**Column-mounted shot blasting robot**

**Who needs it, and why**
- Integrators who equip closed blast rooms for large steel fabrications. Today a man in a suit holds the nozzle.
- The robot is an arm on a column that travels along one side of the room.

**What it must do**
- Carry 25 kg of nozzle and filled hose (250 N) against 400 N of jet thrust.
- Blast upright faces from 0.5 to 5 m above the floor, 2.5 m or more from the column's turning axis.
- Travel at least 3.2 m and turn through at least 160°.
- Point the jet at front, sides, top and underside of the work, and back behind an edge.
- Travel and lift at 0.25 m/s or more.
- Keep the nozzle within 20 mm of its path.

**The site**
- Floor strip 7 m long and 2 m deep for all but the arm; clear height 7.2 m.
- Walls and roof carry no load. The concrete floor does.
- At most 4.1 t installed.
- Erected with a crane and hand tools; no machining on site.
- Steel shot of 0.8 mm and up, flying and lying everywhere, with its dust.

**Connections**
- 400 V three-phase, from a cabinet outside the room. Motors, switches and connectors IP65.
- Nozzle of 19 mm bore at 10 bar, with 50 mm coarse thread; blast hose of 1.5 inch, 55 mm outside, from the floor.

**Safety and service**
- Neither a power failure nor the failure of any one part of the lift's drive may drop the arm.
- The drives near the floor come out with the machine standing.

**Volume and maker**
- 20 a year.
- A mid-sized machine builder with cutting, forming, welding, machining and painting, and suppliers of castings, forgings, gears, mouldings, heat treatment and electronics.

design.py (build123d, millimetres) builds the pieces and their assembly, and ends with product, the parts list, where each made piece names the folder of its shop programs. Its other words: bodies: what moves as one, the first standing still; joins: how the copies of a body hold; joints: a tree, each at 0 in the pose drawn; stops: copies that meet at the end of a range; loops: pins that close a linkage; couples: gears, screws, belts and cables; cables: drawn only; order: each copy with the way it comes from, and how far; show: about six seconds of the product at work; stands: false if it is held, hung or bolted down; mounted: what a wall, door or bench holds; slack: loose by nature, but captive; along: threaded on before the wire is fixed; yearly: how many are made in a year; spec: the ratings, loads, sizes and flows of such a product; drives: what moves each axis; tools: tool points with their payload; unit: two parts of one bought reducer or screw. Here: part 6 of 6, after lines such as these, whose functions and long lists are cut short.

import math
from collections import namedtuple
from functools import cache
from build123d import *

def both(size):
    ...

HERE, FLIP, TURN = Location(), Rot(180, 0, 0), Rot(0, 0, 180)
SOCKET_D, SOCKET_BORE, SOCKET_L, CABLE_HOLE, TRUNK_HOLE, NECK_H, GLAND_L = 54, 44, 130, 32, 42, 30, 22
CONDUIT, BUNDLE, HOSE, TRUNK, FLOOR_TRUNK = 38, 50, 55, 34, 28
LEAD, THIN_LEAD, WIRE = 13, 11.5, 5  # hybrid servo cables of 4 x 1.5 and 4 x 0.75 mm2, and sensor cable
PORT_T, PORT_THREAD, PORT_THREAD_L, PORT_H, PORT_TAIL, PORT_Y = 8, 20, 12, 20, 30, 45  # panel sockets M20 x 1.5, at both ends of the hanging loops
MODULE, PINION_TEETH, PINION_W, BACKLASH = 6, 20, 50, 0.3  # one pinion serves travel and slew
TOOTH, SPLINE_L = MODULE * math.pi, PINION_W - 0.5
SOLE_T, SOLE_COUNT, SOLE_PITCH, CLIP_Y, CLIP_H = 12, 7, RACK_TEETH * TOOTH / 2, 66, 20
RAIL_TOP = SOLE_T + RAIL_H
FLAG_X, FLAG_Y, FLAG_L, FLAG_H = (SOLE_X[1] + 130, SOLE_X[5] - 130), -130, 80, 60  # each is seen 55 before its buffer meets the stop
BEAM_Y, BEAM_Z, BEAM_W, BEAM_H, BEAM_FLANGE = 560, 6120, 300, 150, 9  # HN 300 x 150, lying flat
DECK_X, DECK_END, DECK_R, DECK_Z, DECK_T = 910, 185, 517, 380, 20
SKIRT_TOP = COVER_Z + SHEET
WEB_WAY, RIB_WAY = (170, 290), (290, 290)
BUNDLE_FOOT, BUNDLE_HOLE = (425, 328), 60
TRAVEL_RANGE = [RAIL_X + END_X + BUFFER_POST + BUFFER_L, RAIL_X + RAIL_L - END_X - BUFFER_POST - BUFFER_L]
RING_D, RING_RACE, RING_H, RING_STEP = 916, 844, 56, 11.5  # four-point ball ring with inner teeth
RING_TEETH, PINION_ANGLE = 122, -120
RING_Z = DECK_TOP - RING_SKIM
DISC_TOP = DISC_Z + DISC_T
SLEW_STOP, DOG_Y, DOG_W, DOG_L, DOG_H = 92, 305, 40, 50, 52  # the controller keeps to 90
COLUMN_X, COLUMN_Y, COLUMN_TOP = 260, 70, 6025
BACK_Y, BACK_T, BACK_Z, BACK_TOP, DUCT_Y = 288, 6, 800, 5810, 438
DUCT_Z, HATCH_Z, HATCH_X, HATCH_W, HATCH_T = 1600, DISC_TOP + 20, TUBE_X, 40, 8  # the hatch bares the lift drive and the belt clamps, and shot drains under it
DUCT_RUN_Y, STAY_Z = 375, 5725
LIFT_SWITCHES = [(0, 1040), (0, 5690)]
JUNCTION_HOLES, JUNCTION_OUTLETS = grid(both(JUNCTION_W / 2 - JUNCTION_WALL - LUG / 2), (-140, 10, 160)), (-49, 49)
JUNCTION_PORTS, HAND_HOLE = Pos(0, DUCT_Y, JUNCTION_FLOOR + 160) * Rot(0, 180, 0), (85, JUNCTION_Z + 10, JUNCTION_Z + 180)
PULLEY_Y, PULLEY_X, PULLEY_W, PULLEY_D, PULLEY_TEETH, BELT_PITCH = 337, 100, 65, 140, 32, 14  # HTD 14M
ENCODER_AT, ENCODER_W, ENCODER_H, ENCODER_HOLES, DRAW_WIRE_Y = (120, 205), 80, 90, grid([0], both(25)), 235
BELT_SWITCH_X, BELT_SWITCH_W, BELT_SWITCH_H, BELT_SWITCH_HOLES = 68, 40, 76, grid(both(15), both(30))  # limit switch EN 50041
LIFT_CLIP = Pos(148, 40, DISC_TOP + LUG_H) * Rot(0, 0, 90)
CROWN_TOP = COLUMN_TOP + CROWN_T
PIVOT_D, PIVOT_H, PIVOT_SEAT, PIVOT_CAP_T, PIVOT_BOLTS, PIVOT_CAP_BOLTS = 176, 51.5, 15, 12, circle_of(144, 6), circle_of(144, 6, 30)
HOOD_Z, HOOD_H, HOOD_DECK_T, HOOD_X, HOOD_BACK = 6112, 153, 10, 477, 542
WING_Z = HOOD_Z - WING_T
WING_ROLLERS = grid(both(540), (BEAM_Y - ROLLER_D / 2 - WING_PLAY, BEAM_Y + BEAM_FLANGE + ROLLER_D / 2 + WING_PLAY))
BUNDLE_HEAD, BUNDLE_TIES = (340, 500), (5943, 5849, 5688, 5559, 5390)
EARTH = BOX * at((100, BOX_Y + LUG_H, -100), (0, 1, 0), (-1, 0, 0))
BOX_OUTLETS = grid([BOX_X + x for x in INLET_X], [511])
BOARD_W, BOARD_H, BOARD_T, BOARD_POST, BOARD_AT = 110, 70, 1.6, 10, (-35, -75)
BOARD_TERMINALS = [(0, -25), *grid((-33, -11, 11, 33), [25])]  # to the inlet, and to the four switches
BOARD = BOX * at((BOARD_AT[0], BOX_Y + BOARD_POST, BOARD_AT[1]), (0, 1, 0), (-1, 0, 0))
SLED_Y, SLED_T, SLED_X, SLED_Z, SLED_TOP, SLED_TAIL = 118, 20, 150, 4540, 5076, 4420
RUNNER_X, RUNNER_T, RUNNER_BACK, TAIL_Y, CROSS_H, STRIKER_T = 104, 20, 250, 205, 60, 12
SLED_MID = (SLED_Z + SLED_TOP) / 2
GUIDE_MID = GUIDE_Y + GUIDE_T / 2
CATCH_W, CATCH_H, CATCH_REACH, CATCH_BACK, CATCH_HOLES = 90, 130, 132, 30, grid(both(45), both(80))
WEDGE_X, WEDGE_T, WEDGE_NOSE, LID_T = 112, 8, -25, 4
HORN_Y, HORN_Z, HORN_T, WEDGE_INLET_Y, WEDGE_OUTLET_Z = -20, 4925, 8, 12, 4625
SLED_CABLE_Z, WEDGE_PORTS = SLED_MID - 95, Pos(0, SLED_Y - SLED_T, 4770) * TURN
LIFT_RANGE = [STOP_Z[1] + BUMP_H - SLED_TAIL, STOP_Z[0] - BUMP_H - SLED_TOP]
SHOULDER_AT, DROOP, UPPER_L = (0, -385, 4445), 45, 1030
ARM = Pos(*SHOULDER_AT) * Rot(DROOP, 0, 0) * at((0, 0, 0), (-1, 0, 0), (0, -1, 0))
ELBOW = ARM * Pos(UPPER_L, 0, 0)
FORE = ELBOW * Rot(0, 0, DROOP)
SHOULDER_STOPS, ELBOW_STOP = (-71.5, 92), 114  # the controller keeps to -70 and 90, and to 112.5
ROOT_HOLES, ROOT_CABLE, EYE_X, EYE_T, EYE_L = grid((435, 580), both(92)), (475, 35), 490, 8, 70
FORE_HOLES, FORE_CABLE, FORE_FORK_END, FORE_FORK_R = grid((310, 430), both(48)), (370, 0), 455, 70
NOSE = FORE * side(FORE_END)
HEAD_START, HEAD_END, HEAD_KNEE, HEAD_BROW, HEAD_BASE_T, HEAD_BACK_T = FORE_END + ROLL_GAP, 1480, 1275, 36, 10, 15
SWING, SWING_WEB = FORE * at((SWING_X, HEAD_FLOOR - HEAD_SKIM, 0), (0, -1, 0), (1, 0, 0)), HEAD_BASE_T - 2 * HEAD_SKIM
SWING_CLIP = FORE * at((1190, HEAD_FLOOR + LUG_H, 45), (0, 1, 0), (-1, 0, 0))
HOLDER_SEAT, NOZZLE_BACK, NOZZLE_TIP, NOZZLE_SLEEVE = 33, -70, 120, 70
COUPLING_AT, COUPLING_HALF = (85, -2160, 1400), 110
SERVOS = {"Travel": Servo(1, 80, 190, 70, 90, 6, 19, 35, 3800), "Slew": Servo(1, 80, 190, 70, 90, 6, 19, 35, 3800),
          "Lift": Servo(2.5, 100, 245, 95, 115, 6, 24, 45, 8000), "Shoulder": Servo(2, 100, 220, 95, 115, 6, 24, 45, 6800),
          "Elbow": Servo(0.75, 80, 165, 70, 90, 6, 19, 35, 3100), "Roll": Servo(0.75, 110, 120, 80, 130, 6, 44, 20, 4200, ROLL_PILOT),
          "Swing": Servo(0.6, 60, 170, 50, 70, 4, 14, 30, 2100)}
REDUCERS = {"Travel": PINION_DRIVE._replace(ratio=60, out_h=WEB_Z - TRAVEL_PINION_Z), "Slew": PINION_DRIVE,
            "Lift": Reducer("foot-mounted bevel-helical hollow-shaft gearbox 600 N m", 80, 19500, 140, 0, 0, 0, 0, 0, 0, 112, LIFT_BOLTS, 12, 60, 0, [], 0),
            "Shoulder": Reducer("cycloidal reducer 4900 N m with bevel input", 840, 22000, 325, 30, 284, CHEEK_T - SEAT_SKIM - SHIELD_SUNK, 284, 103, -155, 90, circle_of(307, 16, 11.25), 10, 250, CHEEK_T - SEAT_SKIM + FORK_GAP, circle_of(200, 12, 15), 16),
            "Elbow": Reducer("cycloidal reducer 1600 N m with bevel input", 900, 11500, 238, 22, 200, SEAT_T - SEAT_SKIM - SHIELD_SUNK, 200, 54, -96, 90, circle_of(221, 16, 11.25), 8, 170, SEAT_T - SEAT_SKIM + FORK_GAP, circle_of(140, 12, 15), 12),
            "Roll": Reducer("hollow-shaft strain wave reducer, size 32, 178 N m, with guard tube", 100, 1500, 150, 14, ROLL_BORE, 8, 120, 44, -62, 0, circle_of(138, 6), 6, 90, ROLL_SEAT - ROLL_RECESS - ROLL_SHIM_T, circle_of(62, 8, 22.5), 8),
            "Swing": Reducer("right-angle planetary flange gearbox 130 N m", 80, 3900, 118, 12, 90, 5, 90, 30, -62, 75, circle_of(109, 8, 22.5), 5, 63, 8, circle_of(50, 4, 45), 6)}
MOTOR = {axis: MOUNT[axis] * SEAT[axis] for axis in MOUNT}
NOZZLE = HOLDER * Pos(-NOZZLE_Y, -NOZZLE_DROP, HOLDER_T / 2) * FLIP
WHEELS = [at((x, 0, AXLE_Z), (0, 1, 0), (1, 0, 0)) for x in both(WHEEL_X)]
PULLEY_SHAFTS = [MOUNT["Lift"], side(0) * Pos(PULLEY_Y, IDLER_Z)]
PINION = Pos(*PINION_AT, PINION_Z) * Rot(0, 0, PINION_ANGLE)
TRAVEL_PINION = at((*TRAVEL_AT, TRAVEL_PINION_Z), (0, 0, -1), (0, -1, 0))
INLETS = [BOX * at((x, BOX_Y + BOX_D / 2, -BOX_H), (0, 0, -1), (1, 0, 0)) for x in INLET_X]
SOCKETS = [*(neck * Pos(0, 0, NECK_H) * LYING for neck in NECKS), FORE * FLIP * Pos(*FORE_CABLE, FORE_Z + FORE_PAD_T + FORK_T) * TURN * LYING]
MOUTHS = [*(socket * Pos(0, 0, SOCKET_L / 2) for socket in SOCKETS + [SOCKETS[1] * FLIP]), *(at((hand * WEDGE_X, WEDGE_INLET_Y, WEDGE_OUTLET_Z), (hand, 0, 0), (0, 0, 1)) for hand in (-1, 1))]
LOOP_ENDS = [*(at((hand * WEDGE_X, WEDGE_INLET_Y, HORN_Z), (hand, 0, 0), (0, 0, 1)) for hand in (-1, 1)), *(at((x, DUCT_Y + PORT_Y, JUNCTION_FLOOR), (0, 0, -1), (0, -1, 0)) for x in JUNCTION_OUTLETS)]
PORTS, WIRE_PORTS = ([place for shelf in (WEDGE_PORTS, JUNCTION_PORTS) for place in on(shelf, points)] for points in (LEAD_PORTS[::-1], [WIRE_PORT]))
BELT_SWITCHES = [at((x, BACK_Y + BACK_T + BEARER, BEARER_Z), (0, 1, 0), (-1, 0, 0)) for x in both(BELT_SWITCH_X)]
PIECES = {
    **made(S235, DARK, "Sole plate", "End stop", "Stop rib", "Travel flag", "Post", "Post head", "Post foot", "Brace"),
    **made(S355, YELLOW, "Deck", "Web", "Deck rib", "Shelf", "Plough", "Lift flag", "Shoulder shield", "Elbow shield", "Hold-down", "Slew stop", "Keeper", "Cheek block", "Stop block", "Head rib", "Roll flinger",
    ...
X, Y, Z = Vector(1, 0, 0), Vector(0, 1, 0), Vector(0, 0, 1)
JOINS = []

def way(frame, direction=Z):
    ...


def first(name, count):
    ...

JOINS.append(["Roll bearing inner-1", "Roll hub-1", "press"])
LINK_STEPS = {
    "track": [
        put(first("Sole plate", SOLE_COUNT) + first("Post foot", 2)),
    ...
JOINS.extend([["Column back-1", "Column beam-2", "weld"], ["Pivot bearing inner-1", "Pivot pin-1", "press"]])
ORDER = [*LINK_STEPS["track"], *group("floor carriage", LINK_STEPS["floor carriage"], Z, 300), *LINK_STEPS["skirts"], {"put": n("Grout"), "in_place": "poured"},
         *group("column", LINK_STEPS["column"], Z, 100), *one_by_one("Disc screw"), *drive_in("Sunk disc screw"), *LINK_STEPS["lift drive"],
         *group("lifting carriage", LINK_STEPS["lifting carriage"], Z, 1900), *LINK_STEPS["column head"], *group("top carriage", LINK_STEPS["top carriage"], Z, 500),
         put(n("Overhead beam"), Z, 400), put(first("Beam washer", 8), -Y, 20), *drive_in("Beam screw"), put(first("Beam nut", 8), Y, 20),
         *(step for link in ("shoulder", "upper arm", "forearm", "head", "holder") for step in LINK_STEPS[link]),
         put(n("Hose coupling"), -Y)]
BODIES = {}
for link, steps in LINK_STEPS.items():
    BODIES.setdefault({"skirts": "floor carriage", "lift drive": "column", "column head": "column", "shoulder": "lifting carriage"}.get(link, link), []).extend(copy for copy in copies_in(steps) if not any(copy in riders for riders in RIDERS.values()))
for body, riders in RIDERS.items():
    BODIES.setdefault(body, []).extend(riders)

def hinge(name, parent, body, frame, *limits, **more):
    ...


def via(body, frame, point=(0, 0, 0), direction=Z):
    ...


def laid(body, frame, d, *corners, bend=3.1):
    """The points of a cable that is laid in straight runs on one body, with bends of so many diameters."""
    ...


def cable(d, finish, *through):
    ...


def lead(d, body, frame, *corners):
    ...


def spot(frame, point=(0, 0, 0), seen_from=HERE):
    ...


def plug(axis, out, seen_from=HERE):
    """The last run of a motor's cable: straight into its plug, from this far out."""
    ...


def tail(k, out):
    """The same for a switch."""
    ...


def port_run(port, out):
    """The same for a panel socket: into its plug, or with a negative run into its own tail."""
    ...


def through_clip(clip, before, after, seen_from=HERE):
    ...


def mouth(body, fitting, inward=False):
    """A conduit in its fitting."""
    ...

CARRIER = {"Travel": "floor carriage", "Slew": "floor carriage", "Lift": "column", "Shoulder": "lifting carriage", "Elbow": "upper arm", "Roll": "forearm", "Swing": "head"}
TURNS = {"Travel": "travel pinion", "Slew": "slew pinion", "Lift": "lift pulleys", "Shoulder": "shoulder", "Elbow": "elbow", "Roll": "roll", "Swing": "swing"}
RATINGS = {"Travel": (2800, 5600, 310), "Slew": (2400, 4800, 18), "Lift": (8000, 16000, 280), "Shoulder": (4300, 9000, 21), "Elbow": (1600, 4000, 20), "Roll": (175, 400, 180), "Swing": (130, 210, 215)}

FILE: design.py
# Supply and control: the cabinet stands outside the blast room and reaches the two inlets of the top carriage by a festoon.
#   400 V three-phase, 25 A breaker: seven fused servo drives with safe torque off. Each motor has one hybrid cable for power, earth, brake, encoder and thermistor.
#     Inlet 1, floor trunk and hanging bundle: travel and slew 1 kW each (3 A, 9 A peak), 4 x 0.75 mm2; lift 2.5 kW (7 A, 21 A), 4 x 1.5 mm2.
#     Inlet 2, column trunk, left loop: shoulder 2 kW (6 A, 18 A), 4 x 1.5 mm2; elbow 0.75 kW (2 A, 6 A), 4 x 0.75 mm2.
#     Inlet 2, column trunk, right loop: roll 0.75 kW (2 A, 6 A), swing 0.6 kW (1.7 A, 5 A); 4 x 0.75 mm2.
#     Each hanging loop is a made-up harness, plugged in at both ends: in the junction box behind the duct, and under the wedge's lid. The other cables are drawn in bare, and their plugs crimped on after.
#     The cables are of torsion grade, 180 degrees a metre. Over each axis they lie slack between two grips, so that no plug takes the twist:
#     lift lead 1.2 m for 92 degrees of slew, column trunk 1.5 m for the same, swing lead 1.5 m for 180 degrees of roll.
#   24 V DC, 10 A, brake rail: each drive's brake output (1 A at most) in its hybrid cable, and a safety output for the two rail catches (1.5 A each).
#   24 V DC, 0.5 A, sensor rail: inlet 2, fuse and diode on the switch board, the slew's home switch and the end switches of travel and lift, each on a controller input.
#   The wire encoder under the crown reads the carriage itself, and is fed and read through inlet 2 by the cabinet's safety controller.
#     That drops the catches above 400 mm/s, or when carriage and lift motor differ by 10 mm, as they do when both belts or the gearbox fail.
#   One belt alone would hold the carriage within 3 mm, so each has a switch of its own, whose roller the taut return strand holds back. A slack or parted belt lets it swing and open.
#     Both belt switches are on two-channel inputs of the safety controller, through inlet 2: it stops the lift, drops brake and catches, and bars a restart.
#   The stop buttons and door switches are on two channels of the same controller: it shuts air and abrasive, removes torque, and drops the brakes and then the catches.
#   The motors' earth cores bond the links, and a lead of its own the top carriage. Rail and posts are earthed at their anchors, and the antistatic hose earths the nozzle.
#   Air and abrasive are switched at the blast pot, which stands outside with the cabinet.
BUNDLE_END, FAN = (*BUNDLE_FOOT, DECK_Z), (0, DUCT_RUN_Y, 5560)
LOOP_LEADS, LOOP_BIGHT = (THIN_LEAD, LEAD, THIN_LEAD, THIN_LEAD), 2825
UNDER_DECK = [BUNDLE_END, (*BUNDLE_FOOT, RIB_WAY[1]), (320, *RIB_WAY), (WEB_WAY[0], *RIB_WAY)]
TERMINALS = [spot(BOARD, (*point, BOARD_T + 6)) for point in BOARD_TERMINALS]


def down_the_duct(d, port):
    x = port.position.X
    return lead(d, "column", HERE, FAN, (0, DUCT_RUN_Y, FAN[2] - 60), (x / 2, DUCT_RUN_Y, FAN[2] - 260), (x, DUCT_RUN_Y, HAND_HOLE[2] + 10), *port_run(port, -30))


def up_from_the_loop(d, port, end, across):
    x, y, z = spot(end)
    return lead(d, "column", HERE, (x + across[0], y + across[1], z), (x + across[0], y + across[1], z + 30), *port_run(port, 14))


def out_of_the_box(k):
    x, y = BOX_OUTLETS[k]
    return [spot(INLETS[k], (0, 0, -20)), spot(INLETS[k], (0, 0, -75)), (x, y, WING_Z - 20)]


def in_from_the_horn(d, port, end, across):
    x, y, z = spot(end)
    return lead(d, "lifting carriage", HERE, (x, y + across[0], z + across[1]), (port.position.X, y + across[0], z + across[1]), *port_run(port, 30))


def out_of_the_wedge(port, fitting, across):
    x, y, z = spot(fitting)
    return lead(THIN_LEAD, "lifting carriage", HERE, *port_run(port, -20)[::-1], (port.position.X, y + across, z), (x, y + across, z))


def over_the_horn(hand):
    return laid("lifting carriage", HERE, CONDUIT, (hand * (WEDGE_X - WEDGE_T), WEDGE_INLET_Y, HORN_Z), (hand * 305, WEDGE_INLET_Y, HORN_Z), (hand * 320, WEDGE_INLET_Y + 10, HORN_Z - 190))[:-1]


def up_to_the_duct(k):
    x = JUNCTION_OUTLETS[k]
    return [via("column", HERE, (2.2 * x, DUCT_Y + 55, LOOP_BIGHT + 240), (-x, 0, 150)), *mouth("column", LOOP_ENDS[k + 2], True)]


def into_the_forearm(across, depth):
    x, z = FORE_CABLE[0], spot(SOCKETS[2], seen_from=FORE)[2]
    return [(x - SOCKET_L / 2, across, z), (x, across, z), (x, across, depth)]


CABLES = [
    # Top carriage
    lead(FLOOR_TRUNK, "top carriage", HERE, *out_of_the_box(0), (*BOX_OUTLETS[0], HOOD_Z + 120), (*BUNDLE_HEAD, HOOD_Z + 120), (*BUNDLE_HEAD, HOOD_Z)),
    cable(TRUNK, "#e2641c plastic", *laid("top carriage", HERE, TRUNK, *out_of_the_box(1), (*BOX_OUTLETS[1], HOOD_Z + 128), (-220, 400, HOOD_Z + 128), (0, 0, HOOD_Z + 128), (0, 0, CROWN_TOP)),
          *laid("column", HERE, TRUNK, (0, 0, COLUMN_TOP - 40), (0, 0, 5842), (0, DUCT_RUN_Y, 5842), FAN)),
    lead(WIRE, "top carriage", HERE, spot(INLETS[1], (0, 10, -20)), (TERMINALS[0][0], 530, TERMINALS[0][2] - 12), TERMINALS[0]),
    *(lead(WIRE, "top carriage", HERE, terminal, (terminal[0], terminal[1] + 6, terminal[2] + 22), (*BOX_OUTLETS[k // 2], WING_Z - 8)) for k, terminal in enumerate(TERMINALS[1:])),
    cable(WIRE, "#6aa832 plastic", *laid("top carriage", HERE, WIRE, spot(INLETS[0], (-30, 8, -20)), spot(EARTH, (68, 0, 3)), spot(EARTH, (20, 0, 3)))),
    # Floor carriage and column
    cable(BUNDLE, "black rubber", via("top carriage", Pos(*BUNDLE_HEAD, HOOD_Z), direction=-Z), via("top carriage", Pos(*BUNDLE_HEAD, BUNDLE_TIES[-1] - 10), direction=-Z),
          via("floor carriage", HERE, (385, 380, 1000), -Z), *(via("floor carriage", Pos(*BUNDLE_FOOT, z), direction=-Z) for z in (SKIRT_TOP + 20, DECK_Z))),
    *(cable(WIRE, "#c9c39a plastic", *(via("top carriage", Pos(*BUNDLE_HEAD, z) * Rot(0, 0, turn), ((BUNDLE + WIRE) / 2, 0, 0), Y) for turn in range(-60, 241, 60))) for z in BUNDLE_TIES),  # its ties
    lead(THIN_LEAD, "floor carriage", HERE, *UNDER_DECK[:-1], (-40, *RIB_WAY), *plug("Travel", 40)),
    lead(THIN_LEAD, "floor carriage", HERE, *UNDER_DECK, (WEB_WAY[0], -95, WEB_WAY[1]), *plug("Slew", 30)),
    cable(LEAD, "#e2641c plastic", *laid("floor carriage", HERE, LEAD, *UNDER_DECK, (WEB_WAY[0], 0, WEB_WAY[1]), (100, 0, WEB_WAY[1])), via("floor carriage", Pos(0, 0, WEB_WAY[1] + 100)),
          via("column", Pos(0, 0, DISC_TOP)), *(via("column", HERE, (x, y, DISC_TOP + z), out) for x, y, z, out in ((-80, 0, 80, -X), (-175, -95, 55, (0, -1, -0.25)), (-35, -200, 31, X))),  # its slack loop, on the disc
          *laid("column", HERE, LEAD, *through_clip(LIFT_CLIP, -70, 100), *plug("Lift", 65))),
    lead(WIRE, "floor carriage", HERE, *UNDER_DECK, (WEB_WAY[0], -95, WEB_WAY[1]), (WEB_WAY[0], FLAG_Y, 240), *tail(0, 100)),
    lead(WIRE, "floor carriage", HERE, *UNDER_DECK, (WEB_WAY[0], 30, WEB_WAY[1]), *tail(1, 50)),
    lead(WIRE, "column", HERE, FAN, (0, DUCT_RUN_Y, FAN[2] - 40), (45, DUCT_RUN_Y, FAN[2] - 40), (45, 340, LIFT_SWITCHES[1][1]), *tail(3, 25)),
    lead(WIRE, "column", HERE, FAN, (0, DUCT_RUN_Y, FAN[2] - 60), *tail(2, 50)),
    lead(WIRE, "column", HERE, FAN, (0, DUCT_RUN_Y, FAN[2] - 40), *((-45, y, z) for y, z in ((DUCT_RUN_Y, FAN[2] - 40), (DUCT_RUN_Y, BACK_TOP + 8), (240, BACK_TOP + 8))),
         *((x, y, COLUMN_TOP - 60) for x, y in ((-45, 120), (ENCODER_AT[0], 120), (ENCODER_AT[0], ENCODER_AT[1] - ENCODER_W / 2)))),

    cable(1, "steel", *(via(body, Pos(ENCODER_AT[0], DRAW_WIRE_Y, z), direction=-Z) for body, z in (("column", COLUMN_TOP - ENCODER_H - 15), ("lifting carriage", SLED_TOP + CROSS_H)))),
    *(lead(WIRE, "column", HERE, FAN, (0, DUCT_RUN_Y, FAN[2] - 60), *((switch.position.X / 6, DUCT_RUN_Y - 20, z) for z in (FAN[2] - 260, DUCT_Z)),
           *(spot(switch, (0, BELT_SWITCH_H / 2 + run, BELT_SWITCH_W / 2)) for run in (80, 20))) for switch in BELT_SWITCHES),
    *(down_the_duct(d, port) for d, port in zip(LOOP_LEADS, PORTS[4:])), down_the_duct(WIRE, WIRE_PORTS[1]),
    *(up_from_the_loop(d, port, LOOP_ENDS[2 + k // 2], (6.5 if k % 2 else -6.5, 0)) for k, (d, port) in enumerate(zip(LOOP_LEADS, PORTS[4:]))), up_from_the_loop(WIRE, WIRE_PORTS[1], LOOP_ENDS[3], (-6, -11)),
    # The two hanging loops. Their bights rise by half of the lift: at its top they still hang 500 under the junction box and clear under the hooks, and at its foot 250 under the horns.
    cable(CONDUIT, "black rubber", *over_the_horn(-1), via("lifting carriage", HERE, (-580, 150, 3250), (-0.05, 0, -1)), via("lifting carriage", HERE, (-400, 330, LOOP_BIGHT), (1, 1, 0)), *up_to_the_duct(0)),
    cable(CONDUIT, "black rubber", *over_the_horn(1), via("lifting carriage", HERE, (365, 75, 3100), (0.02, 0.04, -1)), via("lifting carriage", HERE, (330, 300, LOOP_BIGHT), (-0.4, 1, 0)), *up_to_the_duct(1)),
    # Lifting carriage and arm
    *(in_from_the_horn(d, port, LOOP_ENDS[k // 2], (across, 0)) for k, (d, port, across) in enumerate(zip(LOOP_LEADS, PORTS, (6.5, -6.5, -6.5, 6.5)))), in_from_the_horn(WIRE, WIRE_PORTS[0], LOOP_ENDS[1], (0, 11)),
    lead(LEAD, "lifting carriage", HERE, *port_run(PORTS[1], -42)[::-1], *plug("Shoulder", 55)),
    *(lead(WIRE, "lifting carriage", HERE, *port_run(WIRE_PORTS[0], SLED_CABLE_Z + PORT_TAIL - WEDGE_PORTS.position.Z)[::-1], (0, 140, SLED_CABLE_Z),
           (0, GUIDE_MID, SLED_MID - 30), (x, GUIDE_MID, SLED_MID - 30)) for x in both(CATCH_BACK)),
    out_of_the_wedge(PORTS[0], MOUTHS[4], 6), out_of_the_wedge(PORTS[2], MOUTHS[5], -6), out_of_the_wedge(PORTS[3], MOUTHS[5], 6),
    cable(CONDUIT, "black rubber", *mouth("lifting carriage", MOUTHS[4]), via("lifting carriage", ARM, (-200, -80, 330), (1, 0.4, 0.3)), via("upper arm", ARM, (110, 25, 335), (1, 0.15, -0.5)), *mouth("upper arm", MOUTHS[0], True)),
    cable(CONDUIT, "black rubber", *mouth("lifting carriage", MOUTHS[5]), via("lifting carriage", ARM, (-240, -100, -260), (1, 0.35, -0.1)), *mouth("upper arm", MOUTHS[1], True)),
    lead(THIN_LEAD, "upper arm", ARM, spot(MOUTHS[0], seen_from=ARM), spot(SOCKETS[0], seen_from=ARM), (*ROOT_CABLE, 0), *plug("Elbow", 60, ARM)),
    *(lead(THIN_LEAD, "upper arm", SOCKETS[1], (0, across, SOCKET_L / 2), (0, across, -SOCKET_L / 2)) for across in both(6)),
    cable(CONDUIT, "black rubber", *mouth("upper arm", MOUTHS[3]), via("upper arm", ARM, (890, -50, -180), (1, 0.15, -0.1)), via("forearm", FORE, (20, -10, -185), (1, -0.2, 0.05)), *mouth("forearm", MOUTHS[2], True)),
    lead(THIN_LEAD, "forearm", FORE, *into_the_forearm(-6, -37), *plug("Roll", 60, FORE)),
    # The swing lead makes a slack loop in the forearm, runs loose along the roll axis, and makes another over its motor before it is clamped
    cable(THIN_LEAD, "#e2641c plastic", *laid("forearm", FORE, THIN_LEAD, *into_the_forearm(6, -44), (FORE_CABLE[0] - 40, 6, -44)),
          *laid("forearm", FORE, THIN_LEAD, (310, 6, -44), (240, 6, -44), (240, 6, 66), (350, 6, 66), (470, 0, 0), (520, 0, 0), bend=4.7),
          *laid("head", FORE, THIN_LEAD, (HEAD_START + 100, 0, 0), (1035, 0, 0), (1110, 10, -62), (1310, 42, -62), (1310, 42, 63), (1275, 3, 63), bend=4.5),
          *laid("head", FORE, THIN_LEAD, (1256, -18, 63), *through_clip(SWING_CLIP, -45, 40, FORE), (1090, -12, 63), (1020, -12, 63), *plug("Swing", 40, FORE))),
    # Blast hose, from the pot
    cable(HOSE, "black rubber", *laid("holder", NOZZLE, HOSE, (0, 0, NOZZLE_BACK - 20), (0, 0, -313), spot(Pos(*COUPLING_AT), (-180, 0, 0), NOZZLE))[:-1],
          *(via(body, Pos(*COUPLING_AT), (0, 0, z), -Z) for body, z in zip(("column", "coupling", "coupling", "column"), (COUPLING_HALF + 30, *both(COUPLING_HALF), -COUPLING_HALF - 30))),
          via("track", HERE, (330, -2160, 400), (0.28, 0, -1)), via("track", HERE, (760, -2160, HOSE / 2), X)),
]

product = {
    "name": "Column-mounted shot blasting robot",
    "yearly": 20,
    "pieces": PIECES,
    "bodies": BODIES,
    "joins": JOINS,
    "joints": [
        {"name": "travel", "type": "slide", "on": "track", "moves": "floor carriage", "at": [0, 0, RAIL_TOP], "axis": X, "range": TRAVEL_RANGE},
        hinge("slew", "floor carriage", "column", Pos(0, 0, RING_Z + RING_H / 2), -SLEW_STOP, SLEW_STOP),
        {"name": "lift", "type": "slide", "on": "column", "moves": "lifting carriage", "at": [0, GUIDE_MID, SLED_MID], "axis": Z, "range": LIFT_RANGE},
        hinge("shoulder", "lifting carriage", "upper arm", ARM, *SHOULDER_STOPS),
        hinge("elbow", "upper arm", "forearm", ELBOW, -ELBOW_STOP - DROOP, ELBOW_STOP - DROOP),
        hinge("roll", "forearm", "head", NOSE, -180, 180),
        hinge("swing", "head", "holder", SWING, -135, 135),
        hinge("top pivot", "column", "top carriage", Pos(0, 0, CROWN_TOP + PIVOT_H / 2)),
        {"name": "hose", "type": "ball", "on": "column", "moves": "coupling", "at": Vector(COUPLING_AT) + Z * COUPLING_HALF, "axis": Z, "slack": True},
        *(hinge(f"wheel {k}", "floor carriage", f"wheel {k}", wheel) for k, wheel in enumerate(WHEELS, 1)),
        hinge("travel pinion", "floor carriage", "travel pinion", TRAVEL_PINION),
        hinge("slew pinion", "floor carriage", "slew pinion", PINION),
        hinge("lift pulleys", "column", "lift pulleys", PULLEY_SHAFTS[0]),
        hinge("idler pulleys", "column", "idler pulleys", PULLEY_SHAFTS[1]),
        *(hinge(f"{axis.lower()} rotor", CARRIER[axis], f"{axis.lower()} rotor", MOTOR[axis]) for axis in SERVOS)],
    "loops": [{"between": ["track", "top carriage"], "type": "slot", "at": [*WING_ROLLERS[0], BEAM_Z + 8], "axis": Z, "along": X}],
    "couples": [
        *({"follows": f"wheel {k}", "drive": "travel", "between": [f"Wheel-{k}", "Rail-1"], "friction": True} for k in (1, 2)),
        {"follows": "travel pinion", "drive": "travel", "ratio": 360 / (PINION_TEETH * TOOTH), "between": ["Travel pinion-1", "Rack-1"]},
        {"follows": "slew pinion", "drive": "slew", "ratio": RING_TEETH / PINION_TEETH, "between": ["Slew pinion-1", "Slewing ring inner-1"]},
        {"follows": "lift pulleys", "drive": "lift", "ratio": -360 / (PULLEY_TEETH * BELT_PITCH), "between": ["Pulley-2", "Belt clamp-2"], "belt": "Belt-2"},
        {"follows": "idler pulleys", "drive": "lift pulleys", "between": ["Pulley-3", "Pulley-1"], "belt": "Belt-1"},
        *({"follows": f"{axis.lower()} rotor", "drive": TURNS[axis], "ratio": reducer.ratio, "between": [f"{axis} input-1", f"{axis} output-1"], "unit": True} for axis, reducer in REDUCERS.items())],
    "drives": [{"joint": axis.lower(), "by": [f"{axis} motor-1", f"{axis} rotor-1"], "rated": rated, "peak": peak, "speed": speed, "brake": True} for axis, (rated, peak, speed) in RATINGS.items()],
    "stops": [{"joint": "travel", "at": TRAVEL_RANGE[0], "between": ["Buffer-2", "End stop-1"]}, {"joint": "travel", "at": TRAVEL_RANGE[1], "between": ["Buffer-1", "End stop-2"]},
              {"joint": "lift", "at": LIFT_RANGE[0], "between": ["Striker-2", "Lift bumper-3"]}, {"joint": "lift", "at": LIFT_RANGE[1], "between": ["Striker-1", "Lift bumper-1"]},
              {"joint": "slew", "at": SLEW_STOP, "between": ["Slew dog-1", "Slew bumper-1"]}, {"joint": "slew", "at": -SLEW_STOP, "between": ["Slew dog-1", "Slew bumper-2"]},
              *({"joint": "shoulder", "at": angle, "between": ["Shoulder drive fork-1", stop]} for angle, stop in zip(SHOULDER_STOPS, ("Stop block-1", "Shoulder stop-1"))),
              *({"joint": "elbow", "at": angle - DROOP, "between": ["Elbow drive fork-1", stop]} for angle, stop in zip(both(ELBOW_STOP), ("Stop block-3", "Stop block-4")))],
    "tools": [{"on": "Nozzle-1", "at": (NOZZLE * Pos(0, 0, NOZZLE_TIP)).position, "payload_kg": 25}],
    "cables": CABLES,
    "order": ORDER,
    "stands": False,
    "mounted": first("Sole plate", SOLE_COUNT) + first("Post foot", 2),
    "show": [{"move": {"shoulder": 35, "elbow": -35, "swing": 40, "lift": 200}, "seconds": 1.2},
             {"move": {"travel": 800, "slew": -30, "swing": -45, "roll": 40, "lift": -900}, "seconds": 1.5},
             {"move": {"lift": -2200, "shoulder": 60, "elbow": -75, "swing": 45, "roll": -50, "slew": 10}, "seconds": 1.5},
             {"move": {"travel": -900, "slew": 45, "swing": -45, "roll": 30, "lift": -1400, "shoulder": 20, "elbow": -10}, "seconds": 1.6},
             {"move": {"travel": 0, "slew": 0, "lift": 0, "shoulder": 0, "elbow": 0, "roll": 0, "swing": 0}, "seconds": 1.6}],
    # IP65 is that of motors, switches, inlets and switch box.
    "spec": {"grams": 3650000, "volts": 400, "ip": 65,
             "loads": [{"on": "Nozzle-1", "newtons": 400, "way": way(NOZZLE, -Z), "at": NOZZLE.position}, {"on": "Nozzle-1", "newtons": 250, "way": -Z, "at": NOZZLE.position}],  # jet thrust, and the filled hose
             "flows": [{"of": "air", "bar": 10, "in": (NOZZLE * Pos(0, 0, NOZZLE_BACK - 15)).position, "out": (NOZZLE * Pos(0, 0, NOZZLE_TIP - 5)).position, "bore": 19}]},
}
